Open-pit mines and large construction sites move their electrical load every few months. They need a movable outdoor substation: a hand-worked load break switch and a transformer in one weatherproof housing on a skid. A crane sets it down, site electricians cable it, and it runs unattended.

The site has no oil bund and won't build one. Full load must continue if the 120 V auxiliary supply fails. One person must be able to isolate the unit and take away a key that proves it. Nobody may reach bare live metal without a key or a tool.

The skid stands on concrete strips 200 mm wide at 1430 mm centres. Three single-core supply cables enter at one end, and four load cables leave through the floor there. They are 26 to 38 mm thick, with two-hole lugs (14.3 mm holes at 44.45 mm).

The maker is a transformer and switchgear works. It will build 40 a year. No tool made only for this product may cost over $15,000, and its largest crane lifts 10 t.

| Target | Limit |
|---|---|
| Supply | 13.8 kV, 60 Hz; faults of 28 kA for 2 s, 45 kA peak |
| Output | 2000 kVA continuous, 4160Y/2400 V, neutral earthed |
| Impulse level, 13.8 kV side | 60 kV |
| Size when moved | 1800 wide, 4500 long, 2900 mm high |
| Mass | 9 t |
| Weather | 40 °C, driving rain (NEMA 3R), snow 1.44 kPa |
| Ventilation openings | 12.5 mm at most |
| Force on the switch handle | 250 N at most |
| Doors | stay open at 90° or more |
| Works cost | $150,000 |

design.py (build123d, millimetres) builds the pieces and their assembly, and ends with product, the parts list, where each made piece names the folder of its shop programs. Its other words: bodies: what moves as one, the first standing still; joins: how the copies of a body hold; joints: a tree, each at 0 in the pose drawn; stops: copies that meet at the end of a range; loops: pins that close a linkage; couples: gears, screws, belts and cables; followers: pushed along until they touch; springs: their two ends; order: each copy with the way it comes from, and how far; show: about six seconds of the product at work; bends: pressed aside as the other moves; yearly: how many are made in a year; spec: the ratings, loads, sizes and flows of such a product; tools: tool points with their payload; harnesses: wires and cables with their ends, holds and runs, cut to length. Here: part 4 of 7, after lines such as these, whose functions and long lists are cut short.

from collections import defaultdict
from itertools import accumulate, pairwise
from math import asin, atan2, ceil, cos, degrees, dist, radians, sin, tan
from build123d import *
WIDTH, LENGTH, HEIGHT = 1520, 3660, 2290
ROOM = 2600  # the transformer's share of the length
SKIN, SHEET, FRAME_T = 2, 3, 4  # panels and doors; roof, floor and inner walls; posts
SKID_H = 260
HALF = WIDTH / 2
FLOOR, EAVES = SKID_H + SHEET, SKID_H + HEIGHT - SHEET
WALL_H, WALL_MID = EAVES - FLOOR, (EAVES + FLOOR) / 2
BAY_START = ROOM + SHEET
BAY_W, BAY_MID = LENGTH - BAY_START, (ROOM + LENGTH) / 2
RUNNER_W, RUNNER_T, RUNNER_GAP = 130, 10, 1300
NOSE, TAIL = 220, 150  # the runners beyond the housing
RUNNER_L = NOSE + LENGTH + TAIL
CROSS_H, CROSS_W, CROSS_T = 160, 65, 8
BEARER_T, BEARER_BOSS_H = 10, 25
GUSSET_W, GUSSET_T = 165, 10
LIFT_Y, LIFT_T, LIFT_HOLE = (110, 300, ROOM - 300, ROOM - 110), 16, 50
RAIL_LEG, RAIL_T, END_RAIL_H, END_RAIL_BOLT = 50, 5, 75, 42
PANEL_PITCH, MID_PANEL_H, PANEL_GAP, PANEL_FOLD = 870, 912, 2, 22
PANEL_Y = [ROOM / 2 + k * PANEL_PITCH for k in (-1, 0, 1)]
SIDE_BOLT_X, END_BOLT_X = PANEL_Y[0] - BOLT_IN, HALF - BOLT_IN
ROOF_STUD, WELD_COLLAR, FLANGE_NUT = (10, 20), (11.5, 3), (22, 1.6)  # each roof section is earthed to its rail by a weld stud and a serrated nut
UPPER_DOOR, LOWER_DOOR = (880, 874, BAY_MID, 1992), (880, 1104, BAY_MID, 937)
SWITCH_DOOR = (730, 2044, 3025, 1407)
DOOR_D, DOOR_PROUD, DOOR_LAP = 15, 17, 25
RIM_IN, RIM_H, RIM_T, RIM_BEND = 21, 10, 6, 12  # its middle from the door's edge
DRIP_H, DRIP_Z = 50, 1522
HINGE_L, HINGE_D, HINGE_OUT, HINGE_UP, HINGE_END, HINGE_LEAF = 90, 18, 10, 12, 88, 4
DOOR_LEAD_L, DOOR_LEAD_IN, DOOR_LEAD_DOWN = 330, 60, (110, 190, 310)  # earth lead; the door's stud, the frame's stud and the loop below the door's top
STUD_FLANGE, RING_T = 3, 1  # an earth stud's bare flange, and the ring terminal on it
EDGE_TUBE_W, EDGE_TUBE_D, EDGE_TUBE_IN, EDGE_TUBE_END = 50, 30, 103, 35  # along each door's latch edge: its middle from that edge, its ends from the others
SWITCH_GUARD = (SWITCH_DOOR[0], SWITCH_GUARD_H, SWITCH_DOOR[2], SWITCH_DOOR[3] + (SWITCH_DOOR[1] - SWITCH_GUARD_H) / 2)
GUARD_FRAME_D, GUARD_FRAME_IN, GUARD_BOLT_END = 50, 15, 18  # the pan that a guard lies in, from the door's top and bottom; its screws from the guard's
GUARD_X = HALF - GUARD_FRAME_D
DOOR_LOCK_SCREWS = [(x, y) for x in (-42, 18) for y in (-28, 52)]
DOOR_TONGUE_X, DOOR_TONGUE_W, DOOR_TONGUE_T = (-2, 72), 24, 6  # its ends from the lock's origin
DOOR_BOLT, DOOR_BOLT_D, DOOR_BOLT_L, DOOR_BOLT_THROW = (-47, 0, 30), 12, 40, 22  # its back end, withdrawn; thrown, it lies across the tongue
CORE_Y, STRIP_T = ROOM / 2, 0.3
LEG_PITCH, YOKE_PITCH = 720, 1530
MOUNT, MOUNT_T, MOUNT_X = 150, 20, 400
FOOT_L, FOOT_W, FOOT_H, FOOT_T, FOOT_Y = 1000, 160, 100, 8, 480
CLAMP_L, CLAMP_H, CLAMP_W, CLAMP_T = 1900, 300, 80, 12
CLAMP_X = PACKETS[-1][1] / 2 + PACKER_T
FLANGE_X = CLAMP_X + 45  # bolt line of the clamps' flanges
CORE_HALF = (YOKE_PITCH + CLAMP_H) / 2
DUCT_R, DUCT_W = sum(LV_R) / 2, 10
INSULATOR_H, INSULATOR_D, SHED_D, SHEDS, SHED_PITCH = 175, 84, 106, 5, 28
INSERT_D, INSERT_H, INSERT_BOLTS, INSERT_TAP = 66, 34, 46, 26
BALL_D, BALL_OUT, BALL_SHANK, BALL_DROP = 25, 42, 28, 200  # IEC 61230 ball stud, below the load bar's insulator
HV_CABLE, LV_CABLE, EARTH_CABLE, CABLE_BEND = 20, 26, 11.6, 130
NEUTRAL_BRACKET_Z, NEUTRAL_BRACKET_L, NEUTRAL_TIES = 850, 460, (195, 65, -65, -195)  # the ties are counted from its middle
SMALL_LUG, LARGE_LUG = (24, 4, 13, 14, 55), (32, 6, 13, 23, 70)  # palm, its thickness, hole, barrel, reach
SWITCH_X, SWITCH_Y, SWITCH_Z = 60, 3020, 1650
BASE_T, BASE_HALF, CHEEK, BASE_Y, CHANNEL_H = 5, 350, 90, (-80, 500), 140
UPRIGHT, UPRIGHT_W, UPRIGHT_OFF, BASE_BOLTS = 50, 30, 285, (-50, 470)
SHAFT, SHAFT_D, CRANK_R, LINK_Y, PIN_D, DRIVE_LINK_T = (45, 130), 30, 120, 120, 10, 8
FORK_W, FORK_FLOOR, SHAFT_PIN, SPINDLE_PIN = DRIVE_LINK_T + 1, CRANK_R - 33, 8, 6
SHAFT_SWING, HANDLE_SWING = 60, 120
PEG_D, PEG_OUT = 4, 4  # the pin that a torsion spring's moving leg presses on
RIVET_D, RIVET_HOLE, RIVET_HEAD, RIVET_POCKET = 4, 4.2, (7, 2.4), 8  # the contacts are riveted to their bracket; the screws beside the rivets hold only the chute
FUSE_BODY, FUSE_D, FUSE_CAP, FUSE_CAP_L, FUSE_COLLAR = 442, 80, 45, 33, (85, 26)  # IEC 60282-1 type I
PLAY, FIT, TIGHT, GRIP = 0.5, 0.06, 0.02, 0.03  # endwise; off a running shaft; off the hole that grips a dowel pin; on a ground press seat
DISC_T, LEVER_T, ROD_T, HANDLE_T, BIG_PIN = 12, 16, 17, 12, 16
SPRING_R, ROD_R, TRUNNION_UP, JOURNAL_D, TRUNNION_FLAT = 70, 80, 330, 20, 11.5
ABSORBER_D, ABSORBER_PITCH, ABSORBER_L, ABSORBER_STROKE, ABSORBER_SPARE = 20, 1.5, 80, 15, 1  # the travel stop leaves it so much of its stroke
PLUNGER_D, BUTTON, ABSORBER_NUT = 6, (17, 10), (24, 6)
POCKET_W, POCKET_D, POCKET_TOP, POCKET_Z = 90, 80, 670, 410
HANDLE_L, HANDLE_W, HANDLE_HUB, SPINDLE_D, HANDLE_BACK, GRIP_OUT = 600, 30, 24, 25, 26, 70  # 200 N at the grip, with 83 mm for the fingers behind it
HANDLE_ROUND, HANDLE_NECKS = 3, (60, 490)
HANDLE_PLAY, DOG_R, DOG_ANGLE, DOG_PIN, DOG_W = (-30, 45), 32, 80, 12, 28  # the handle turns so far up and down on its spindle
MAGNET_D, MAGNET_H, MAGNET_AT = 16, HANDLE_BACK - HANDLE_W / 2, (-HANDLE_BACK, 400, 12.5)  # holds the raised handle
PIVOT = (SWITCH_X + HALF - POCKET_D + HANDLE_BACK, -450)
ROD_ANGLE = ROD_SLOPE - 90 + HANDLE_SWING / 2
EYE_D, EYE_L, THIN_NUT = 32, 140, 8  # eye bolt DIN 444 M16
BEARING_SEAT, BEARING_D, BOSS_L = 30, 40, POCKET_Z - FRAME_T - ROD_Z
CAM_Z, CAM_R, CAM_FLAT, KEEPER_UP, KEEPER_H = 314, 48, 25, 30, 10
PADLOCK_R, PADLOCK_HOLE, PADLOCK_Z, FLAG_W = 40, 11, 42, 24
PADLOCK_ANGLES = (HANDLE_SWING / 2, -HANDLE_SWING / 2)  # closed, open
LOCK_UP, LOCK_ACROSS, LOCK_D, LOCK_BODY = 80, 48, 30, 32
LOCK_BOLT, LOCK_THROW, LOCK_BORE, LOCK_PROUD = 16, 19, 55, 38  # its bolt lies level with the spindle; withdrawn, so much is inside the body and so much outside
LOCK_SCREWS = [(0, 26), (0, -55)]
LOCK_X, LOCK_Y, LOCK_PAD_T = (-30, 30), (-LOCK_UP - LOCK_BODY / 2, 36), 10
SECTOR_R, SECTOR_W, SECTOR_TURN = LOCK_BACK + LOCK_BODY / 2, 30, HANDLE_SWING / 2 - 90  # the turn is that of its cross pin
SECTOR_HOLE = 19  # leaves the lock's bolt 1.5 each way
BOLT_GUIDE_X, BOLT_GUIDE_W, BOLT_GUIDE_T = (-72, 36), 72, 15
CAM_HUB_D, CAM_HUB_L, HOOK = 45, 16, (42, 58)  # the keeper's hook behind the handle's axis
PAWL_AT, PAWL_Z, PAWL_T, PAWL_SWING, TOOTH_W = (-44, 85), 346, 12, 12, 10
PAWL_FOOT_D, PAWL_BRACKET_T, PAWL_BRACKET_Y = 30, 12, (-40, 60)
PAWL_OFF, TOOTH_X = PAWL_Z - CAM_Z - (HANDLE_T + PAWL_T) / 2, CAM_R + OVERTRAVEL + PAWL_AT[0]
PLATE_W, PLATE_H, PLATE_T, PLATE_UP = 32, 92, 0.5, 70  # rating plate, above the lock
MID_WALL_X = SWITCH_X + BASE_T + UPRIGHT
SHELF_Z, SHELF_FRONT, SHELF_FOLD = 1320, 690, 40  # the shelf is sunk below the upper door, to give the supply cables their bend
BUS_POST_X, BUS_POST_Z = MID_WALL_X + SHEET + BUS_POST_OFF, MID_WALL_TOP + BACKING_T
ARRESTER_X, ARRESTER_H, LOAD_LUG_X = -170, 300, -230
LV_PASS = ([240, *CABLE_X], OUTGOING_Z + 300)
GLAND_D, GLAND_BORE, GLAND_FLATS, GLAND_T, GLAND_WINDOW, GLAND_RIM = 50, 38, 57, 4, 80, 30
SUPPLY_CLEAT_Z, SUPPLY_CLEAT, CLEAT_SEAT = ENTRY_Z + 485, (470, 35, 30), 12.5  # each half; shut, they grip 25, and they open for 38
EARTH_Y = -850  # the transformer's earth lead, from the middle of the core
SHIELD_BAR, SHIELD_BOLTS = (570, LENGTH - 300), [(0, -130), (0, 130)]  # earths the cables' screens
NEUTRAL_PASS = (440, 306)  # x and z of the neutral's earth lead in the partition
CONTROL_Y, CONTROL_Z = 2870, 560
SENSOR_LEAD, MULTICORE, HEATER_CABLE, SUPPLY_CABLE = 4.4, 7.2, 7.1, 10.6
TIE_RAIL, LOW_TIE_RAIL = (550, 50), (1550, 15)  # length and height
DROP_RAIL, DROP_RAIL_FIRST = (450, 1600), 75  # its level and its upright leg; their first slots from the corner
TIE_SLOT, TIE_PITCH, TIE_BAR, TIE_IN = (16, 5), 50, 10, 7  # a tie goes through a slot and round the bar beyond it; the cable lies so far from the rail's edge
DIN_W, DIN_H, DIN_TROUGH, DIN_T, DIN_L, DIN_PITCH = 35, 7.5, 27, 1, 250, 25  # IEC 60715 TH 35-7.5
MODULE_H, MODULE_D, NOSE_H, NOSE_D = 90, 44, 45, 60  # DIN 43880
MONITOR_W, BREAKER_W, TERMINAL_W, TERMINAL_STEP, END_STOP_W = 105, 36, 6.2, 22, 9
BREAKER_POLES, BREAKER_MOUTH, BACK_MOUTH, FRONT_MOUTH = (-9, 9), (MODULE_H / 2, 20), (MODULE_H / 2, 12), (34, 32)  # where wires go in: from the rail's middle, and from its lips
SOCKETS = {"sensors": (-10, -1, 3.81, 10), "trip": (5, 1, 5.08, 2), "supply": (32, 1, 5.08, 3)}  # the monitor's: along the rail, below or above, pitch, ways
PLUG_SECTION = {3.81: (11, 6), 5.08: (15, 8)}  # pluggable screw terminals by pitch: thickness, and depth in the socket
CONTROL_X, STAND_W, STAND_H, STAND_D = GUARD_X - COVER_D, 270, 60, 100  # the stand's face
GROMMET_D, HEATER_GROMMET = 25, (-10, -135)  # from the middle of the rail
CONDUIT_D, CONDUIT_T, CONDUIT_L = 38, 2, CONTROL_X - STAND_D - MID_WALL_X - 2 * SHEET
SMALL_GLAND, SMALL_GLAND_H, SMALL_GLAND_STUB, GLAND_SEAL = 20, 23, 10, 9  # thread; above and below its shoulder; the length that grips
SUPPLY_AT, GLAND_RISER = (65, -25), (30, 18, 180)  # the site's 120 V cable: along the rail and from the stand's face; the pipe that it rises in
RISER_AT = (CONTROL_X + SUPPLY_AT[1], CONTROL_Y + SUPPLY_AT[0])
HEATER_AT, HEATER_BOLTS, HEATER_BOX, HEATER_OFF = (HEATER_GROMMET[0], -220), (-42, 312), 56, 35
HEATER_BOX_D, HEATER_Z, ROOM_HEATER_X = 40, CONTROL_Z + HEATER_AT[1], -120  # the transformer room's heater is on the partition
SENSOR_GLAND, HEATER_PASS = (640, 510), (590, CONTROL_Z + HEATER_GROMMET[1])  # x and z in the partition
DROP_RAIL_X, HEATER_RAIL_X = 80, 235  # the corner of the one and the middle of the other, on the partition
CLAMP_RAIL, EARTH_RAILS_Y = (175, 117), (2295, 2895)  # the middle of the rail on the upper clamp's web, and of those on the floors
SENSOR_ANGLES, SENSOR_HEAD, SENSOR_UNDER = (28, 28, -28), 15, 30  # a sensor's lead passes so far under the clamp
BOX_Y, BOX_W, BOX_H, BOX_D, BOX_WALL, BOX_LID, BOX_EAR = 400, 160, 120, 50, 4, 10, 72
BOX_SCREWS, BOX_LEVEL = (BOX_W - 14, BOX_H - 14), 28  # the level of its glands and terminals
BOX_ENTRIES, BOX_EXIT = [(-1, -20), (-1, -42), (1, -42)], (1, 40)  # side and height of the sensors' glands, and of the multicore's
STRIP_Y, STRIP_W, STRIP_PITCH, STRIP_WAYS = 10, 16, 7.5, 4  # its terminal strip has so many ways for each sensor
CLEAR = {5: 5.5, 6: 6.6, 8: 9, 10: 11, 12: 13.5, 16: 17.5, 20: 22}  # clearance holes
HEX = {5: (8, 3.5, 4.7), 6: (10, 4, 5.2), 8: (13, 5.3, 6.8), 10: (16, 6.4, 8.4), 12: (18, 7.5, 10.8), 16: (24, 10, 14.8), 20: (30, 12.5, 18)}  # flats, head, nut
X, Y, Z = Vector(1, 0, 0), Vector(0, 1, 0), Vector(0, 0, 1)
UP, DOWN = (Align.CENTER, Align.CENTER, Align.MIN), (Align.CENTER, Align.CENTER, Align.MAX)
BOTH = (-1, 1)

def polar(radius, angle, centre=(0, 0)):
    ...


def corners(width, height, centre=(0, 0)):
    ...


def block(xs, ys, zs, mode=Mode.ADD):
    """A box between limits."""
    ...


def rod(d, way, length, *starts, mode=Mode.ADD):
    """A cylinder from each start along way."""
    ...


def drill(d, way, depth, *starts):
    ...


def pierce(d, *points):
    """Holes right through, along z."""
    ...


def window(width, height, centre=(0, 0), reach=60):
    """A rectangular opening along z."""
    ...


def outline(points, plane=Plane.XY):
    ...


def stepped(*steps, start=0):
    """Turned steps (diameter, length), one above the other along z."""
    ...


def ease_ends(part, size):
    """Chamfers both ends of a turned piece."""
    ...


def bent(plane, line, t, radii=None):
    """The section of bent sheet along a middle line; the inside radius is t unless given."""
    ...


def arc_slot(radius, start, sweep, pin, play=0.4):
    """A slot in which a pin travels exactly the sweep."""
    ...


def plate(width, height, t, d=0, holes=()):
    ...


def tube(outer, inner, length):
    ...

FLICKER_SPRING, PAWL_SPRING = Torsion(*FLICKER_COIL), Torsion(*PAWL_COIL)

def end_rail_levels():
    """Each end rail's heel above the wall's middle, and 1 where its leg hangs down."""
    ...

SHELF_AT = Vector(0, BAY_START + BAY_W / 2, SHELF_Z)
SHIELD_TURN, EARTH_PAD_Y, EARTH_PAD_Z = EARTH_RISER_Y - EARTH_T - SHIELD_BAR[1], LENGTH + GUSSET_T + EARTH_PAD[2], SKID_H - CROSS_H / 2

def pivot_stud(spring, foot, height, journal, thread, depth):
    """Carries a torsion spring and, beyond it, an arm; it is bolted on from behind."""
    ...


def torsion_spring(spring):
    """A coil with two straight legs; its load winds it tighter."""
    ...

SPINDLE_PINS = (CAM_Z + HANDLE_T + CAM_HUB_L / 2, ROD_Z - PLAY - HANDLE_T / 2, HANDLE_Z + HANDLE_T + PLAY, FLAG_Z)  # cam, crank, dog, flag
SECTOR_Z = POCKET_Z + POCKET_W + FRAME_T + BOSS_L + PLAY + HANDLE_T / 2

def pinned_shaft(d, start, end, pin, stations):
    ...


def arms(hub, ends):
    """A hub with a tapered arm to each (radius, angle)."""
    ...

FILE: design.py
def make_lock_bolt_guide():  # its fork bears the lock's bolt close to the sector
    with BuildPart() as part:
        block(BOLT_GUIDE_X, (-BOLT_GUIDE_W / 2, BOLT_GUIDE_W / 2), (0, BOLT_GUIDE_T))
        fillet(part.edges().filter_by(Axis.Z), 10)
        pierce(BEARING_D + 1, (0, 0))
        with BuildSketch():
            SlotCenterPoint((BOLT_GUIDE_X[0], 0), (-SECTOR_R, 0), LOCK_BOLT + PLAY)
        extrude(amount=BOLT_GUIDE_T, mode=Mode.SUBTRACT)
    return part.part


def make_spindle_bearing(stock=0):  # both are reamed in line after brazing
    with BuildPart() as part:
        stepped((BEARING_SEAT - 0.1, FRAME_T), (BEARING_D, BOSS_L), start=-FRAME_T)
        pierce(SPINDLE_D - stock, (0, 0))
    return part.part


def make_handle_spindle():
    way = Vector(polar(1, SECTOR_TURN))
    with BuildPart() as part:
        add(pinned_shaft(SPINDLE_D, CAM_Z - 4, SECTOR_Z + HANDLE_T, SPINDLE_PIN, SPINDLE_PINS))
        drill(SPINDLE_PIN - TIGHT, way, SPINDLE_D, Z * SECTOR_Z - way * SPINDLE_D / 2)
    return part.part


def spindle_seat(reach):
    pierce(SPINDLE_D, (0, 0))
    drill(SPINDLE_PIN, X, 2 * reach, (-reach, 0, 0))


DOG_PIN_AT = polar(DOG_R, DOG_ANGLE)


def handle_blank():
    knee = Vector(0, HANDLE_L - GRIP_OUT)
    with BuildPart() as part:
        with BuildSketch():
            for end in ((0, 0), (GRIP_OUT, HANDLE_L)):
                SlotCenterPoint((knee + end) / 2, knee, HANDLE_W)
            Circle(HANDLE_HUB)
            with Locations(DOG_PIN_AT):
                Circle(DOG_W / 2)
            with Locations(*((HANDLE_W / 2 + 5, y) for y in HANDLE_NECKS)):  # the rounding runs out here
                Circle(HANDLE_ROUND + 5.5, mode=Mode.SUBTRACT)
        extrude(amount=HANDLE_T / 2, both=True)
    return part.part


def make_handle():
    """A flat bar with a rounded front, free to turn on the spindle; its head is cranked to hold the grip outside the pocket."""
    with BuildPart() as part:
        add(handle_blank())
        with BuildSketch(Plane.XZ.offset(-HANDLE_NECKS[0])):
            Rectangle(HANDLE_W / 2, HANDLE_T, align=(Align.MIN, Align.CENTER))
            RectangleRounded(HANDLE_W, HANDLE_T, HANDLE_ROUND, mode=Mode.SUBTRACT)
        extrude(amount=HANDLE_NECKS[0] - HANDLE_NECKS[1], mode=Mode.SUBTRACT)
        pierce(10, (GRIP_OUT, HANDLE_L))
        pierce(SPINDLE_D, (0, 0))
        pierce(DOG_PIN - TIGHT, DOG_PIN_AT)
    return part.part

def make_drive_dog():  # the handle's pin drives it; its slot lets the spring run ahead, so that no hand can slow the blades
    arc = DOG_R, DOG_ANGLE - HANDLE_PLAY[1], HANDLE_PLAY[1] - HANDLE_PLAY[0]
    with BuildPart() as part:
        with BuildSketch():
            Circle(HANDLE_HUB)
            add(arc_slot(*arc, DOG_W, play=0))
            add(arc_slot(*arc, DOG_PIN), mode=Mode.SUBTRACT)
        extrude(amount=HANDLE_T / 2, both=True)
        spindle_seat(HANDLE_HUB)
    return part.part


def make_lock_sector():  # pinned to the spindle, it stands before the lock's bolt until the switch is fully open; then the bolt enters its hole
    first, middle, last = (270 + k * HANDLE_SWING / 2 for k in (-1, 0, 1))
    with BuildPart() as part:
        with BuildSketch():
            Circle(HANDLE_HUB)
            Polygon((0, 0), *(polar(SECTOR_R, angle) for angle in (first, middle, last)), align=None)
            add(arc_slot(SECTOR_R, first, HANDLE_SWING, SECTOR_W, play=0))
        extrude(amount=HANDLE_T / 2, both=True)
        pierce(SECTOR_HOLE, polar(SECTOR_R, last))
        spindle_seat(HANDLE_HUB)
    return part.part


def make_position_flag():  # turns with the mechanism, not with the handle: up is closed, down is open; it takes the padlock
    eye = polar(PADLOCK_R, PADLOCK_ANGLES[0])
    with BuildPart() as part:
        with BuildSketch():
            Circle(HANDLE_HUB)
            SlotCenterPoint(polar(PADLOCK_R / 2, PADLOCK_ANGLES[0]), eye, FLAG_W)
        extrude(amount=HANDLE_T / 2, both=True)
        pierce(PADLOCK_HOLE, eye)
        spindle_seat(HANDLE_HUB)
    return part.part


def make_padlock_plate():  # one hole for closed and one for open, with room for a shackle on both sides
    closed, opened = (polar(PADLOCK_R, angle) for angle in PADLOCK_ANGLES)
    front, half = (int(size + FLAG_W / 2) for size in closed)
    with BuildPart() as part:
        block((-HANDLE_BACK, front), (-half, half), (0, FRAME_T))
        fillet(part.edges().filter_by(Axis.Z).group_by(Axis.X)[-1], FLAG_W / 2)
        pierce(SPINDLE_D + 2, (0, 0))
        pierce(PADLOCK_HOLE, closed, opened)
    return part.part


def make_handle_crank():
    with BuildPart() as part:
        extrude(arms(HANDLE_HUB, [(ROD_R, ROD_ANGLE)]), HANDLE_T / 2, both=True)
        spindle_seat(HANDLE_HUB)
    return part.part


def cam_blank():
    with BuildPart() as part:
        stepped((2 * CAM_R, HANDLE_T), (CAM_HUB_D, CAM_HUB_L), start=-CAM_HUB_L / 2 - HANDLE_T)
        pierce(SPINDLE_D, (0, 0))
    return part.part


def make_interlock_cam():  # with the switch open, its flat lets the door's keeper pass and its notch takes the pawl
    floor = Vector(TOOTH_X, -PAWL_AT[1] - TOOTH_W / 2).rotate(Axis.Z, -PAWL_SWING).X - PAWL_AT[0]
    with BuildPart() as part:
        add(cam_blank())
        with BuildSketch(Plane.XY.offset(-CAM_HUB_L / 2)):
            with PolarLocations(CAM_FLAT + CAM_R, 1, 90 + HANDLE_SWING):
                Rectangle(2 * CAM_R, 2 * CAM_R)
            with PolarLocations(floor + CAM_R / 2, 1, 180 + HANDLE_SWING):
                RectangleRounded(CAM_R, TOOTH_W + 8, 3.5)
        extrude(amount=-HANDLE_T, mode=Mode.SUBTRACT)
        drill(SPINDLE_PIN, X, CAM_HUB_D, (-CAM_HUB_D / 2, 0, 0))
    return part.part


def make_door_pawl():  # keeps the switch open until the shut door's keeper pushes it back; x points into the bay
    pad, tooth = HOOK[1] + PAWL_AT[0], -PAWL_AT[1]
    low, high, back = tooth - TOOTH_W / 2, tooth + TOOTH_W / 2, pad + 26
    with BuildPart() as part:
        extrude(outline([(-14, 14), (-14, -12), (pad, -22), (pad, -58), (pad + 10, -66), (pad + 10, high), (TOOTH_X, high), (TOOTH_X, low), (back, low), (back, 14)]), PAWL_T)
        fillet([*part.edges().filter_by(Axis.Z).group_by(Axis.X)[0], *part.edges().filter_by(Axis.Z).group_by(Axis.X)[-1]], 6)
        pierce(PIN_D, (0, 0))
        pierce(PEG_D - TIGHT, PAWL_SPRING.peg)
    return part.part


def make_pawl_stud():
    return pivot_stud(PAWL_SPRING, PAWL_FOOT_D, PAWL_OFF, PAWL_T + 0.2, 8, 11)


def make_pawl_spring():
    return torsion_spring(PAWL_SPRING)


def make_pawl_bracket():  # its end stands on the front frame and its toe on the pocket, to bear a forced handle
    wall_x, t, (low, high) = PAWL_AT[0] - POCKET_D + HANDLE_BACK + FRAME_T, PAWL_BRACKET_T, PAWL_BRACKET_Y
    with BuildPart() as part:
        extrude(bent(Plane.YZ.offset(wall_x), [(low, -t / 2), (high - t / 2, -t / 2), (high - t / 2, PAWL_Z - POCKET_Z + FRAME_T)], t, [21]), 20 - wall_x)
        pierce(CLEAR[8], (0, 0))
        pierce(PAWL_SPRING.stop_d - TIGHT, PAWL_SPRING.stop)
    return part.part


def make_door_keeper():  # stands on the door's tube and hooks behind the interlock cam; x = 0 on the door
    reach, tip = (POCKET_D - HANDLE_BACK + DOOR_PROUD - SKIN + x for x in HOOK)
    with BuildPart() as part:
        extrude(outline([(EDGE_TUBE_D, -74), (EDGE_TUBE_D, -12), (reach, -12), (reach, 8), (tip, 8), (tip, -32)]), KEEPER_H / 2, both=True)
    return part.part


def make_rating_plate():
    return plate(PLATE_W, PLATE_H, PLATE_T)


# ---------------------------------------------------------------- bought parts

E_CLIPS = {10: (8, 16, 1), 16: (12, 23, 1.3)}  # DIN 6799 by shaft: groove, outside, thickness


def hexagon(flats, height, start=0):
    with BuildSketch(Plane.XY.offset(start)) as sketch:
        RegularPolygon(flats / 2, 6, major_radius=False)
    extrude(sketch.sketch, height)


def make_bolt(d, length):
    with BuildPart() as part:
        hexagon(*HEX[d][:2])
        Cylinder(d / 2, length, align=DOWN)
    return part.part


def make_washer_bolt(d, length, washer_d, washer_t):
    """A hexagon bolt with a captive washer, which bears on z = 0."""
    with BuildPart() as part:
        stepped((d, length - washer_t), (washer_d, washer_t), start=washer_t - length)
        hexagon(*HEX[d][:2], start=washer_t)
    return part.part


def make_screw(d, length, head, height):
    """Pan or button head."""
    with BuildPart() as part:
        Cylinder(head / 2, height, align=UP)
        chamfer(part.edges().sort_by(Axis.Z)[-1], height / 2)
        Cylinder(d / 2, length, align=DOWN)
    return part.part


def make_flange_screw():
    """ISO 7380-2, M8 x 16."""
    with BuildPart() as part:
        add(make_screw(8, 16, 14, 4.4))
        Cylinder(8.9, 1.5, align=UP)
    return part.part


def make_absorber():
    with BuildPart() as part:
        Cylinder(ABSORBER_D / 2, ABSORBER_L, align=DOWN)
        drill(PLUNGER_D, -Z, 2 * ABSORBER_STROKE, (0, 0, 0))
    return part.part


def make_absorber_plunger():
    """z = 0 under its button."""
    with BuildPart() as part:
        stepped((PLUNGER_D - FIT, 2 * ABSORBER_STROKE), BUTTON, start=-2 * ABSORBER_STROKE)
    return part.part


def make_nut(d, flats=None, height=None):
    with BuildPart() as part:
        hexagon(flats or HEX[d][0], height or HEX[d][2])
        Hole(d / 2)
    return part.part


def make_lock_nut(d, collar, height):
    """ISO 7040."""
    with BuildPart() as part:
        hexagon(HEX[d][0], HEX[d][2])
        Cylinder(collar / 2, height, align=UP)
        Hole(d / 2)
    return part.part


def make_washer_nut(d, washer_d, washer_t):
    """A hexagon nut with a captive washer or a flange, which bears on z = 0."""
    with BuildPart() as part:
        stepped((washer_d, washer_t))
        hexagon(HEX[d][0], HEX[d][2], start=washer_t)
        Hole(d / 2)
    return part.part


def make_eye_bolt():
    """The origin is in its eye, which lies along y."""
    with BuildPart() as part:
        rod(EYE_D, Y, ROD_T, (0, -ROD_T / 2, 0))
        Cylinder(8, EYE_L, align=DOWN)
        drill(BIG_PIN, Y, ROD_T, (0, -ROD_T / 2, 0))
    return part.part


def make_rivet(grip):
    across, high = RIVET_HEAD
    radius = (across ** 2 / 4 + high ** 2) / (2 * high)
    with BuildPart() as part:
        with Locations((0, 0, high - radius), (0, 0, radius - high - grip)):
            Sphere(radius)
        block((-across, across), (-across, across), (-grip, 0), Mode.SUBTRACT)
        Cylinder(RIVET_D / 2, grip, align=DOWN)
    return part.part


def make_dowel(d, length, align=UP):
    with BuildPart() as part:
        Cylinder(d / 2, length, align=align)
    return part.part


def make_e_clip(shaft):
    groove, outside, t = E_CLIPS[shaft]
    with BuildPart() as part:
        add(tube(outside, groove, t))
        block((0, outside), (-0.42 * groove, 0.42 * groove), (0, t), Mode.SUBTRACT)
    return part.part


def make_lug(palm, t, hole, barrel, reach):
    """Compression lug, crimped solid on its conductor: the palm on z = 0, the barrel along x."""
    with BuildPart() as part:
        block((-palm / 2, 0.8 * palm), (-palm / 2, palm / 2), (0, t))
        rod(barrel, -X, reach - 0.7 * palm, (reach, 0, barrel / 2 + 0.2))
        pierce(hole, (0, 0))
    return part.part


def make_roof_earth_stud():
    with BuildPart() as part:
        for d, length in (ROOF_STUD, WELD_COLLAR):
            Cylinder(d / 2, length, align=DOWN)
    return part.part


def make_earth_stud():
    with BuildPart() as part:
        stepped((18, STUD_FLANGE), (6, 12))
    return part.part


def make_earthing_ball():
    """Takes the clamp of a portable earth while fuses or taps are changed."""
    with BuildPart() as part:
        hexagon(27, 12)
        stepped((12, BALL_SHANK), (15, BALL_OUT), start=-BALL_SHANK)
        with Locations((0, 0, BALL_OUT)):
            Sphere(BALL_D / 2)
        drill(BALL_D, -Z, 1, (0, 0, BALL_OUT + BALL_D / 2))
    return part.part


def make_fuse():
    with BuildPart() as part:
        stepped(FUSE_COLLAR, (FUSE_D, FUSE_BODY - 2 * FUSE_COLLAR[1]), FUSE_COLLAR, start=-FUSE_BODY / 2)
        ease_ends(part, 3)
        Cylinder(FUSE_CAP / 2, FUSE_BODY + 2 * FUSE_CAP_L)
        drill(10, -Z, 1, (0, 0, FUSE_BODY / 2 + FUSE_CAP_L))  # the striker lies here until the fuse blows
    return part.part


def make_surge_arrester():
    sheds = [point for z in range(40, ARRESTER_H - 30, 36) for point in ((28, z), (52, z), (52, z + 3), (28, z + 12))]
    with BuildPart() as part:
        revolve(outline([(0, 0), (24, 0), (28, 12), *sheds, (28, ARRESTER_H - 12), (24, ARRESTER_H), (0, ARRESTER_H)], Plane.XZ), Axis.Z)
        Cylinder(6, 22, align=DOWN)
        drill(12, -Z, 22, (0, 0, ARRESTER_H))
    return part.part


def make_cable_gland():
    """As delivered, with its blanking disc."""
    with BuildPart() as part:
        hexagon(GLAND_FLATS, 8)
        stepped((GLAND_D, 35), start=-15)
        hexagon(GLAND_FLATS, 22, start=18)
        drill(GLAND_BORE, -Z, 12, (0, 0, 40))
        drill(GLAND_BORE + 3, Z, 40, (0, 0, -15))
    return part.part


def make_key_lock():
    """Bolt interlock: z = 0 behind its pad, the cylinder toward z, the bolt along -x. The key comes out only with the bolt thrown."""
    face = LOCK_PAD_T + FRAME_T + 4
    with BuildPart() as part:
        block(LOCK_X, LOCK_Y, (-LOCK_BODY, 0))
        stepped((LOCK_D, face))
        chamfer(part.edges().sort_by(Axis.Z)[-1], 1.5)
        drill(2 * LOCK_D, -Z, 2, (LOCK_D - 2, 0, face))  # leaves a raised crescent beside the plug
        rod(13, Z, face - 1, (6, 0, 0))
        block((3, 11), (-1, 1), (0, face), Mode.SUBTRACT)
        drill(4, -Z, 6, (8, 0, face))
        drill(LOCK_BOLT, X, LOCK_BORE, (LOCK_X[0], -LOCK_UP, -LOCK_BODY / 2))
        pierce(CLEAR[6], *LOCK_SCREWS)
    return part.part


def make_door_lock():
    """Trapped-key lock, z = 0 on the frame. The shut door's tongue lies in its mouth, and the thrown bolt lies in front of that."""
    with BuildPart() as part:
        block((-54, 30), (-36, 60), (0, HINGE_LEAF))
        block((-54, 30), (-20, 44), (0, 44))
        rod(22, Z, 47, (-20, 28, 0))
        block((-6, 31), (-DOOR_TONGUE_W / 2 - 1, DOOR_TONGUE_W / 2 + 1), (DOOR_PROUD - 1, 45), Mode.SUBTRACT)
        drill(DOOR_BOLT_D, -X, -DOOR_BOLT[0], (0, *DOOR_BOLT[1:]))
        block((-21, -19), (23, 33), (41, 48), Mode.SUBTRACT)  # keyhole
        pierce(CLEAR[6], *DOOR_LOCK_SCREWS)
    return part.part


def make_door_lock_tongue():
    """z = 0 on the door's face."""
    with BuildPart() as part:
        block(DOOR_TONGUE_X, (-DOOR_TONGUE_W / 2, DOOR_TONGUE_W / 2), (0, DOOR_TONGUE_T))
        fillet(part.edges().filter_by(Axis.Z), 4)
    return part.part


def make_handle_catch():
    """Pot magnet, screwed on from behind."""
    with BuildPart() as part:
        stepped((MAGNET_D, MAGNET_H))
        ease_ends(part, 0.5)
        drill(5, Z, 6, (0, 0, 0))
    return part.part


def make_control_gland(cable, size=SMALL_GLAND):
    """Its seal is drawn shut on the cable; its shoulder is on z = 0."""
    with BuildPart() as part:
        hexagon(size + 4, 4)
        stepped((size, 2 * SMALL_GLAND_STUB), start=-SMALL_GLAND_STUB)
        hexagon(size + 4, 14, start=SMALL_GLAND_H - 14)
        if cable:
            pierce(cable, (0, 0))
            drill(size - 5, Z, SMALL_GLAND_STUB + SMALL_GLAND_H - GLAND_SEAL, (0, 0, -SMALL_GLAND_STUB))
    return part.part


def make_grommet():
    with BuildPart() as part:
        stepped((GROMMET_D + 5, 2), (GROMMET_D, SHEET), (GROMMET_D + 2, 2), start=-2)
        ease_ends(part, 1.5)
        pierce(GROMMET_D - 9, (0, 0))
    return part.part


def make_sealing_grommet():
    """It snaps into a gland hole, and its neck grips the room heater's cable; z = 0 on the sheet."""
    hole, neck, grip = SMALL_GLAND / 2 + 0.2, HEATER_CABLE / 2, SMALL_GLAND_H - GLAND_SEAL
    groove = [(hole + 1, -SHEET - 2), (hole + 1, -SHEET), (hole, -SHEET), (hole, 0), (hole + 3, 0), (hole + 3, 3)]
    cone = [(neck + 2, grip), (neck + 2, SMALL_GLAND_H), (neck, SMALL_GLAND_H), (neck, grip), (hole - 3, 3), (hole - 3, -SHEET - 2)]
    with BuildPart() as part:
        revolve(outline(groove + cone, Plane.XZ))
    return part.part


def make_riser_grommet():
    """Lines the floor's hole and the mouth of the riser; its flange lies under z = 0."""
    with BuildPart() as part:
        stepped((GLAND_RISER[0], 3), (GLAND_RISER[1] + 0.2, 20), start=-3)
        pierce(GLAND_RISER[1] - 4, (0, 0))
        fillet(part.edges().group_by(Axis.Z)[0], 1.5)
    return part.part


def make_din_rail():
    half = [(DIN_TROUGH / 2, 0), (DIN_TROUGH / 2, DIN_H - DIN_T), (DIN_W / 2, DIN_H - DIN_T), (DIN_W / 2, DIN_H), (DIN_TROUGH / 2 - DIN_T, DIN_H), (DIN_TROUGH / 2 - DIN_T, DIN_T)]
    with BuildPart() as part:
        extrude(outline(half + [(-y, z) for y, z in half[::-1]], Plane.YZ), DIN_L / 2, both=True)
        with BuildSketch(), GridLocations(DIN_PITCH, 0, DIN_L // DIN_PITCH, 1):
            SlotOverall(15, 5.3)
        extrude(amount=DIN_T, mode=Mode.SUBTRACT)
    return part.part


def rail_device(width, height, front):
    """A housing with a DIN foot, z = 0 on the rail's lips."""
    recess, slot = DIN_W / 2 + 0.1, DIN_T + 0.1
    half = [(recess, 0), (recess, -slot), (recess - 2, -slot), (recess - 2, -5), (height / 2, -5), *front]
    extrude(outline(half + [(-y, z) for y, z in half[::-1]], Plane.YZ), width / 2, both=True)


def screw_clamps(d, x, reach, level, face):
    """A wire's mouth above and one below, each with the well of its screw in a face."""
    for end in BOTH:
        drill(d, Y * -end, 10, (x, end * reach, level))
        drill(d, -Z, 6, (x, end * (reach - 7), face))


MODULE_FRONT = [(MODULE_H / 2, MODULE_D), (NOSE_H / 2, MODULE_D), (NOSE_H / 2, NOSE_D)]


def make_control_breaker():
    with BuildPart() as part:
        rail_device(BREAKER_W, MODULE_H, MODULE_FRONT)
        for x in BREAKER_POLES:
            screw_clamps(5.5, x, *BREAKER_MOUTH, MODULE_D)
        block((3 - BREAKER_W / 2, BREAKER_W / 2 - 3), (2, 9), (NOSE_D, NOSE_D + 9))
    return part.part


def make_temperature_monitor():
    with BuildPart() as part:
        rail_device(MONITOR_W, MODULE_H, MODULE_FRONT)
        for x, end, pitch, ways in SOCKETS.values():  # headers for pluggable screw terminals
            thick, deep = PLUG_SECTION[pitch]
            with Locations((x, end * MODULE_H / 2, BACK_MOUTH[1])):
                Box(ways * pitch + 1.2, 2 * deep + 1, thick + 0.4, mode=Mode.SUBTRACT)
        window(50, 20, (-18, 0, NOSE_D), reach=2)
        rod(7, Z, 1.5, *((x, 0, NOSE_D) for x in (18, 30, 42)))
    return part.part


def make_terminal():
    """Four screw clamps on two levels, each for one wire."""
    back, front = BACK_MOUTH[0], FRONT_MOUTH[0]
    with BuildPart() as part:
        rail_device(TERMINAL_W, 2 * back, [(back, TERMINAL_STEP), (front, TERMINAL_STEP), (front, MODULE_D)])
        screw_clamps(4.5, 0, *BACK_MOUTH, TERMINAL_STEP)
        screw_clamps(4.5, 0, *FRONT_MOUTH, MODULE_D)
    return part.part


def make_end_stop():
    with BuildPart() as part:
        rail_device(END_STOP_W, NOSE_H, [(NOSE_H / 2, 20), (12, 28)])
        drill(6, -Z, 6, (0, 0, 28))
    return part.part


def make_heater():
    """Finned strip on two feet; the origin is on the wall behind its terminal box."""
    first, last = HEATER_BOLTS
    with BuildPart() as part:
        for bolt, inward in ((first, 1), (last, -1)):
            block((bolt - 10, bolt + 10), (-19, 19), (0, SKIN))
            block((bolt + inward * 10, bolt + inward * (10 + SKIN)), (-19, 19), (0, HEATER_OFF))
        block((first + 10, last - 10), (-19, 19), (HEATER_OFF - 5, HEATER_OFF + 5))
        with Locations((0, 0, HEATER_OFF)):
            Box(50, HEATER_BOX, HEATER_BOX_D)
        add(facing((0, -HEATER_BOX / 2, HEATER_OFF), -Y) * make_control_gland(0, 16))  # with the heater's own cable in it
        with Locations((last / 2 + 12, 0, HEATER_OFF)), GridLocations(10, 0, 24, 1):
            Box(1, 50, 35)
        pierce(CLEAR[6], (first, 0), (last, 0))
    return part.part


def make_winding_sensor():
    with BuildPart() as part:
        stepped((DUCT_W - 0.2, 150), (16, SENSOR_HEAD), start=-150)
        ease_ends(part, 2)
    return part.part


def box_half(depth):
    """A die-cast shell, open toward +z, with a boss in each corner."""
    for inside, mode in ((0, Mode.ADD), (BOX_WALL, Mode.SUBTRACT)):
        with BuildSketch(Plane.XY.offset(inside)) as sketch:
            RectangleRounded(BOX_W - 2 * inside, BOX_H - 2 * inside, 7 - inside)
        extrude(sketch.sketch, depth - inside, mode=mode)
    rod(10, Z, depth, *on_face(corners(*BOX_SCREWS), 0))


STRIP_X = [[((k - 1) * STRIP_WAYS + way - (STRIP_WAYS - 1) / 2) * STRIP_PITCH for way in range(STRIP_WAYS)] for k in range(3)]


def make_sensor_box():
    """The last ways of the three sensors are bridged, and take the screens."""
    with BuildPart() as part:
        box_half(BOX_D)
        Box(30, 2 * BOX_EAR + 18, SHEET, align=UP)
        pierce(CLEAR[6], *((0, end * BOX_EAR) for end in BOTH))
        with Locations((0, STRIP_Y)):
            Box(3 * STRIP_WAYS * STRIP_PITCH, STRIP_W, BOX_LEVEL + 10, align=UP)
        for end in BOTH:
            drill(3.5, Y * -end, 6, *((x, STRIP_Y + end * STRIP_W / 2, BOX_LEVEL) for ways in STRIP_X for x in ways))
            drill(4, -Z, 4, *((x, STRIP_Y + end * STRIP_W / 4, BOX_LEVEL + 10) for ways in STRIP_X for x in ways))
        for entries, cable, size in ((BOX_ENTRIES, SENSOR_LEAD, 12), ([BOX_EXIT], MULTICORE, 16)):
            for side, y in entries:
                drill(size - 2, X * -side, BOX_WALL, (side * BOX_W / 2, y, BOX_LEVEL))
                add(facing((side * BOX_W / 2, y, BOX_LEVEL), X * side, Z) * make_control_gland(cable, size))
    return part.part


def make_sensor_box_lid():
    """With its four captive screws; z = 0 on its outer face."""
    with BuildPart() as part:
        box_half(BOX_LID)
        for x, y in corners(*BOX_SCREWS):
            add(facing((x, y, 0), -Z) * make_screw(4, BOX_LID, 8, 3))
    return part.part


def make_handle_grip():
    with BuildPart() as part:
        Cylinder(13, 65, align=UP)
        fillet(part.edges().sort_by(Axis.Z)[-1], 8)
        Cylinder(5, 11, align=DOWN)
    return part.part


# ---------------------------------------------------------------- where each copy goes, what it is joined to, and in what order

PLACES, BODIES, TIE_RAILS, FRAME_STUDS = defaultdict(list), defaultdict(list, frame=[]), {}, {}
JOINS, JOINTS, STOPS, LOOPS, COUPLES, FOLLOWERS, SPRINGS, BENDS, HARNESSES = ([] for _ in range(9))
TURNED = Rot(0, 0, 180)
SWITCH_OPEN = {"spindle": HANDLE_SWING}


def facing(point, way, x_dir=None):
    return Plane(point, x_dir=x_dir, z_dir=way).location


def wall(point, outward):
    return facing(point, outward, Z.cross(outward))


def swung(point, z, angle=0):
    return Location((*point, z), (0, 0, angle))


class Stage:
    """A run of assembly steps in a frame of its own. A move leads from a copy's place outward."""

    def __init__(self, name="", frame=Location(), body="frame", steps=None):
        self.name, self.frame, self.body, self.steps = name, frame, body, [] if steps is None else steps

    def at(self, where=Location(), body=None):
        return Stage(self.name, self.frame * where, body or self.body, self.steps)

    def aside(self, name, where=Location(), body=None):
        return Stage(name, self.frame * where, body or self.body)

    def point(self, point):
        return [round(v, 3) for v in (self.frame * Location(point)).position]

    def way(self, way):
        return [round(v, 4) for v in (self.frame * Location(way)).position - self.frame.position]

    def step(self, names, moves):
        if moves and isinstance(moves[0], str):
            how = {"in_place": moves[0]}
        elif len(moves) == 1:
            how = {"from": self.way(moves[0].normalized()), "travel": round(moves[0].length)}
        else:
            how = {"path": [self.way(move) for move in moves]} if moves else {}
        self.steps.append({"put": list(names), **how})

    def put_all(self, piece, places, *moves, **joins):
        names = []
        for where in places:
            PLACES[piece].append(self.frame * (where if isinstance(where, Location) else Location(where)))
            names.append(f"{piece}-{len(PLACES[piece])}")
        BODIES[self.body] += names
        for kind, others in joins.items():
            JOINS.extend([name, other, kind] for name in names for other in ([others] if isinstance(others, str) else others))
        self.step(names, moves)
        return names

    def put(self, piece, where=Location(), *moves, **joins):
        return self.put_all(piece, [where], *moves, **joins)[0]

    def along_with(self, piece, where=Location(), **joins):
        """The other part of the bought unit that the last step put."""
        name = self.put(piece, where, **joins)
        self.steps.pop()
        self.steps[-1]["put"].append(name)
        return name

    def add(self, group, *moves):
        self.steps.append({"group": group.name, "steps": group.steps})
        self.step(["@" + group.name], moves)

    def fasten(self, piece, out, points, *then):
        """Bolts, nuts or washers that bear at the points and look along out."""
        length = float(piece.rpartition("x")[2]) if "x" in piece else 25
        return self.put_all(piece, [facing(point, out) for point in points], out * (length + 2), *then)

    def connect(self, length, out, points, grip=0, *then):
        """Current joints: M12 bolts, and nuts where a grip is given, both with captive conical washers."""
        self.fasten(f"Contact bolt M12x{length}", out, points)
        if grip:
            self.fasten("Contact nut M12", -out, [Vector(point) - out * grip for point in points], *then)

    def last(self):
        """The copy that the latest step put."""
        return self.steps[-1]["put"][-1]

    def end(self, on, by, at, out, row=None, **more):
        """Where wires end on a copy."""
        return {"on": on, "by": by, "at": self.point(at), "out": self.way(out)} | ({"row": self.way(row)} if row else {}) | more

    def hold(self, at, along, **how):
        """A place on a harness: a tie, a cleat, a gland, a breakout, or the end of a jacket."""
        return how | {"at": self.point(at), "along": self.way(along)}

    def lug(self, piece, on, point, out, way, *then):
        """Lays a lead's lug on a face of a copy; gives that end of the lead."""
        (*_, barrel, reach), mm2 = LUGS[piece]
        lug = self.put(piece, facing(point, out, way), out * 25, *then)
        return self.end(on, "ring M12", Vector(point) + way * reach + out * (barrel / 2 + 0.2), way, out, drawn=lug, mm2=mm2)

    def joint(self, name, on, at, axis, kind="hinge", **more):
        JOINTS.append({"name": name, "type": kind, "on": on, "moves": name, "at": self.point(at), "axis": self.way(axis), **more})


LUGS = {"Small lug": (SMALL_LUG, 50), "Large lug": (LARGE_LUG, 150)}
PLUG_OUT = 10  # a plug stands so far out of its socket
EARTH_WIRE, DOOR_WIRE, PANEL_WIRE = "50 mm2 flex green-yellow", "10 mm2 flex green-yellow", "1.5 mm2 600 V"
HV_AMPS, LV_AMPS, HEATER_AMPS, MONITOR_AMPS, TRIP_AMPS, SENSOR_AMPS = 84, 278, 2.1, 0.05, 1, 0.001
CONTROL_AMPS = 2 * HEATER_AMPS + MONITOR_AMPS
MAINS = {"L": "black", "N": "white", "PE": "green-yellow"}
SENSOR_CORES = [[(f"RTD_{coil}{k}", colour, SENSOR_AMPS) for k, colour in enumerate(("white", "red", "red"), 1)] for coil in "ABC"]  # three-wire Pt100, IEC 60751
SCREEN = ("SCREEN", "green", 0)  # the sleeved drain wire: blind at the sensor, and earthed only by the monitor


def rounded(points, radius):
    """A way along straight lines with round corners: the points on its bends, and its length."""
    ways = [(b - a).normalized() for a, b in pairwise(points)]
    length, bends = sum((b - a).length for a, b in pairwise(points)), []
    for corner, (a, b) in zip(points[1:], pairwise(ways)):
        turn = radians(a.get_angle(b))
        cut = radius * tan(turn / 2)
        length -= 2 * cut - radius * turn
        bends += [corner - a * cut, corner + (b - a).normalized() * cut * tan(turn / 4), corner + b * cut] if cut > 5 else [corner]
    return [[round(v, 1) for v in point] for point in bends], length


class Harness:
    """Wires that are made and fitted together. A way names ends, and lists holds and corners between them."""

    def __init__(self, name, after, **ends):
        self.ends, self.holds, self.runs, self.wires, self.cables = ends, {}, [], [], []
        HARNESSES.append({"name": name, "after": after, **vars(self)})

    def named(self, item):
        if not isinstance(item, dict):
            return item if isinstance(item, str) else list(item)
        if item not in self.holds.values():
            self.holds[f"hold{len(self.holds) + 1}"] = item
        return next(name for name, hold in self.holds.items() if hold == item)

    def free_from(self, name):
        place = (self.ends | self.holds)[name]
        return Vector(place["at"]) + (Vector(place["out"]) * PLUG_OUT if "pluggable" in place.get("by", "") else Vector())

    def lay(self, radius, first, *way):
        """A cable, cut to its way round bends of this radius; a number in the way is slack for that stretch."""
        run, turns, slack = [self.named(first)], [], 0
        for item in way:
            if isinstance(item, (str, dict)):
                bends, length = rounded([self.free_from(run[-1]), *turns, self.free_from(self.named(item))], radius)
                run += [ceil(length + slack) if turns else round(length, 1), *bends, self.named(item)]
                turns, slack = [], 0
            elif isinstance(item, int):
                slack = item
            else:
                turns.append(Vector(item))
        self.runs.append(run)

    def dress(self, *way):
        """Wires that are bent by hand along their way."""
        self.runs.append({"via": [self.named(item) for item in way], "dressed": True})

    def cable(self, kind, d, start, end, cores):
        """The cores (net, colour, amperes) go to the pins of both ends in turn."""
        self.cables.append({"kind": kind, "d": d, "from": start, "to": end, "cores": [[net, str(pin), str(pin), *core] for pin, (net, *core) in enumerate(cores, 1)]})


def weld_tie_rail(stage, name, piece, foot, out, side, on):
    """A rail that stands out from a wall; its cable lies on that side of it."""
    seat = stage.at(facing(foot, side, out.cross(side)))
    height = (TIE_RAIL if piece == "Tie rail" else LOW_TIE_RAIL)[1]
    TIE_RAILS[name] = seat.at(Pos(0, height - TIE_IN)), seat.put(piece, Location(), Y * 30, weld=on)


def tied(name, d, *slots):
    """Ties round a cable and a rail, at slots counted from the rail's middle, or from its corner."""
    seat, rail = TIE_RAILS[name]
    return [seat.hold((slot * TIE_PITCH, 0, d / 2), X, tie=rail) for slot in slots]


def on_face(points, z):
    return [(x, y, z) for x, y in points]


def fit_insulator(stage, foot, way, wall_t, *then, pair=None):
    """A post insulator, bolted from behind the wall that it stands on: in its middle, or by two bolts along pair where it must not turn."""
    post = stage.aside(f"insulator {len(PLACES['Post insulator']) + 1}", facing(foot, way, pair))
    inserts = post.put_all("Insulator insert", [Location(), Location((0, 0, INSULATOR_H), (180, 0, 0))])
    post.put("Post insulator", Location(), "poured", overmould=inserts)
    stage.add(post, way * 30)
    back = Vector(foot) - way * wall_t
    if pair:
        stage.fasten("Bolt M10x35" if wall_t > BASE_T else "Bolt M10x25", -way, [back + pair * side * INSERT_BOLTS / 2 for side in BOTH], *then)
    else:
        stage.fasten("Bolt M12x25", -way, [back], *then)


def earth_point(stage, on, seat, way, *then, length=25):
    """A lug on an earth boss, locked against the transformer's hum."""
    end = stage.lug("Small lug", on, seat, Z, way, *then)
    stage.fasten(f"Contact bolt M12x{length}", Z, [Vector(seat) + Z * SMALL_LUG[1]], *then)
    return end


FRAME_EARTH = (480, CORE_Y + EARTH_Y)
CLAMP_EARTH = (FLANGE_X, EARTH_Y, CLAMP_T - CORE_HALF)  # from the middle of the core
CONTROL_FRAME = wall((CONTROL_X, CONTROL_Y, CONTROL_Z), X)
CLEAT_FRAME = swung((MID_WALL_X + SHEET, SWITCH_Y), SUPPLY_CLEAT_Z, -90)
WEB_FRAME = wall((CLAMP_X + CLAMP_T, 0, YOKE_PITCH / 2), X)  # the web of the upper clamp on the 4160 V side, from the middle of the core


def weld_skid(main):
    runners = main.put_all("Runner", [swung((side * RUNNER_GAP / 2, RUNNER_L / 2 - NOSE), 0, 90 - 90 * side) for side in BOTH])
    level = SKID_H - CROSS_H / 2
    near, _, far = main.put_all("Cross member", [Pos(0, 0, level), Pos(0, ROOM - CROSS_W / 2, level), Pos(0, LENGTH, level) * TURNED], Z * 200, weld=runners)
    for y in (CORE_Y + end * FOOT_Y for end in BOTH):
        bearer = main.put("Bearer", (0, y, level), Z * 200, weld=runners)
        main.put_all("Bearer boss", [(side * MOUNT_X, y, SKID_H - BEARER_BOSS_H) for side in BOTH], Z * 50, weld=bearer)
    for side, runner in zip(BOTH, runners):
        main.put_all("Lifting lug", [wall((side * (RUNNER_GAP + RUNNER_W + RUNNER_T) / 2, y + LIFT_T / 2, SKID_H / 2), -Y) for y in LIFT_Y], X * side * 150, weld=runner)
        for member, y, out in ((near, 0, -Y), (far, LENGTH, Y)):
            gusset = main.put("Gusset", wall((side * (RUNNER_GAP - GUSSET_W) / 2, y, level), out), Z * 200, weld=[member, runner])
    main.put("Earth pad", wall((SHIELD_BAR[0], LENGTH + GUSSET_T, EARTH_PAD_Z), Y), Y * 30, weld=gusset)
    return main.put("Room floor", (0, CORE_Y, SKID_H), Z * 50, weld=runners), main.put("Bay floor", (0, BAY_MID, SKID_H), Z * 50, weld=runners)


def frame_stud(side, door):
    """The foot of the stud in the guard's frame, beside a door's hinges, that takes its earth lead."""
    width, height, y, z = door
    return Vector(side * (GUARD_X + GUARD_FRAME_D / 2), y - width / 2 + FRAME_T, z + height / 2 - DOOR_LEAD_DOWN[1])

def weld_frame(main, room_floor, bay_floor):
    """Posts, rails and inner walls. Gives the seats of the panel seals: piece, place, and what it is stuck on."""
    seats, ends, inner_posts = [], {0: [], LENGTH: []}, []
    for side in BOTH:
        out = X * side
        near = main.put("Corner post", swung((side * HALF, 0), WALL_MID, 45 + 45 * side), Z * 50, weld=room_floor)
        far = main.put("Inner corner post", facing((side * HALF, ROOM, WALL_MID), Z * side, -out), Z * 50, weld=room_floor)
        posts = [near, *main.put_all("Mullion", [wall((side * HALF, CORE_Y + end * PANEL_PITCH / 2, WALL_MID), out) for end in BOTH], Z * 50, weld=room_floor), far]
        for y, pair in zip(PANEL_Y, pairwise(posts)):
            main.put_all("Side rail", [wall((side * HALF, y, EAVES), out), wall((side * HALF, y, FLOOR), out) * TURNED], out * 80, weld=pair)
            seats += [("Post seal", wall((side * HALF, y + end * SIDE_BOLT_X, WALL_MID), out), post) for end, post in zip(BOTH, pair)]
        ends[0].append(near)
        inner_posts.append(far)
    partition = main.put("Partition", wall((0, ROOM, WALL_MID), -Y), Y * 50, weld=inner_posts)
    mid_wall = main.put("Mid wall", wall((MID_WALL_X, BAY_MID, WALL_MID), X), Y * 50, weld=[bay_floor, partition])
    main.put_all("Upright", [(MID_WALL_X - UPRIGHT / 2, SWITCH_Y + end * UPRIGHT_OFF, FLOOR) for end in BOTH], X * -100, weld=[mid_wall, bay_floor])
    main.put("Backing bar", wall((MID_WALL_X + SHEET, SWITCH_Y, BUS_POST_Z), -X), X * 100, weld=mid_wall)
    main.put("Cleat bracket", CLEAT_FRAME, X * 100, weld=mid_wall)
    main.put("Arrester rail", (ARRESTER_X, SWITCH_Y, FLOOR), Z * 50, weld=bay_floor)
    shelf = main.put("Shelf", SHELF_AT, X * 100, weld=mid_wall)
    controls = main.aside("control box", CONTROL_FRAME)
    box = controls.put("Control box", weld=[bay_floor, partition])
    controls.put("Control stand", Location(), Z * 150, weld=box)
    controls.put("Conduit", (*HEATER_GROMMET, -STAND_D - SHEET - CONDUIT_L), Z * -30, weld=[box, mid_wall])
    main.add(controls, X * 250)
    main.put("Gland riser", (*RISER_AT, FLOOR), X * 200, weld=bay_floor)
    main.put("Neutral bracket", facing((LV_PASS[0][0], ROOM, NEUTRAL_BRACKET_Z), X, Z), Y * -50, weld=partition)
    corner = main.at(wall((DROP_RAIL_X, ROOM, SENSOR_GLAND[1] - MULTICORE / 2), -Y))
    drop = corner.put("Drop rail", Location(), Z * 30, weld=partition)
    for name, leg, side in (("level", X, Y), ("drop", Y, X)):
        TIE_RAILS[name] = corner.at(facing(leg * DROP_RAIL_FIRST + Z * (TIE_RAIL[1] - TIE_IN), side, leg)), drop
    weld_tie_rail(main, "heater", "Tie rail", (HEATER_RAIL_X, ROOM, HEATER_PASS[1] - HEATER_CABLE / 2), -Y, Z, partition)
    for name, y, floor in zip(("room floor", "bay floor"), EARTH_RAILS_Y, (room_floor, bay_floor)):
        weld_tie_rail(main, name, "Tie rail", (NEUTRAL_PASS[0] - EARTH_CABLE / 2, y, FLOOR), Z, X, floor)
    main.put("Earth boss", (*FRAME_EARTH, FLOOR), Z * 30, weld=room_floor)
    for z, sheet in ((FLOOR, bay_floor), (SHELF_Z + SHEET, shelf)):
        main.at(Pos(*SHIELD_BAR)).put_all("Earth boss", on_face(SHIELD_BOLTS, z), Z * 30, weld=sheet)
    front, rear = {"Switch": SWITCH_DOOR}, {"Upper": UPPER_DOOR, "Lower": LOWER_DOOR}
    for side, piece, doors in zip(BOTH, ("Front frame", "Rear frame"), (front, rear)):
        out, bench = X * side, main.aside(piece.lower())
        frame = bench.put(piece, wall((side * HALF, BAY_START + BAY_W / 2, WALL_MID), out), weld=[bay_floor, partition] + [shelf] * (side > 0))
        for name, door in doors.items():
            bench.put(f"{name} door rim", wall((side * (HALF + RIM_H / 2), *door[2:]), out), out * 30, weld=frame)
            seat = bench.aside(f"{name.lower()} guard frame")
            tray = seat.put(f"{name} guard frame", wall((side * GUARD_X, *(door if doors is rear else SWITCH_GUARD)[2:]), -out), weld=frame)
            FRAME_STUDS[door] = seat.put("Earth stud", facing(frame_stud(side, door), Y), Y * 30, weld=tray)
            bench.add(seat, out * -100)
        main.add(bench, out * 120)
        main.put("Side rail", wall((side * (HALF - FRAME_T), BAY_MID, EAVES), out), Z * 80, weld=frame)
        ends[LENGTH].append(frame)
    main.put("Drip rail", wall((HALF + DOOR_PROUD - SKIN, BAY_MID, DRIP_Z), X), X * 30, weld=ends[LENGTH][1])
    for (y, posts), out in zip(ends.items(), (-Y, Y)):
        seats += [("Post seal", wall((side * END_BOLT_X, y, WALL_MID), out), post) for side, post in zip(BOTH, posts)]
        for heel, hang in end_rail_levels():
            where = wall((0, y, WALL_MID + heel), out) * Rot(0, 0, 90 - 90 * hang)
            seats.append(("Rail seal", where * Pos(0, -END_RAIL_BOLT), main.put("End rail", where, out * 80, weld=posts)))
    return seats


SWITCH_FRAME = facing((SWITCH_X, SWITCH_Y, SWITCH_Z), Y, -X)
PAWL_FRAME = SWITCH_FRAME * Pos(*PIVOT) * facing((*PAWL_AT, PAWL_Z), -Z, -X)
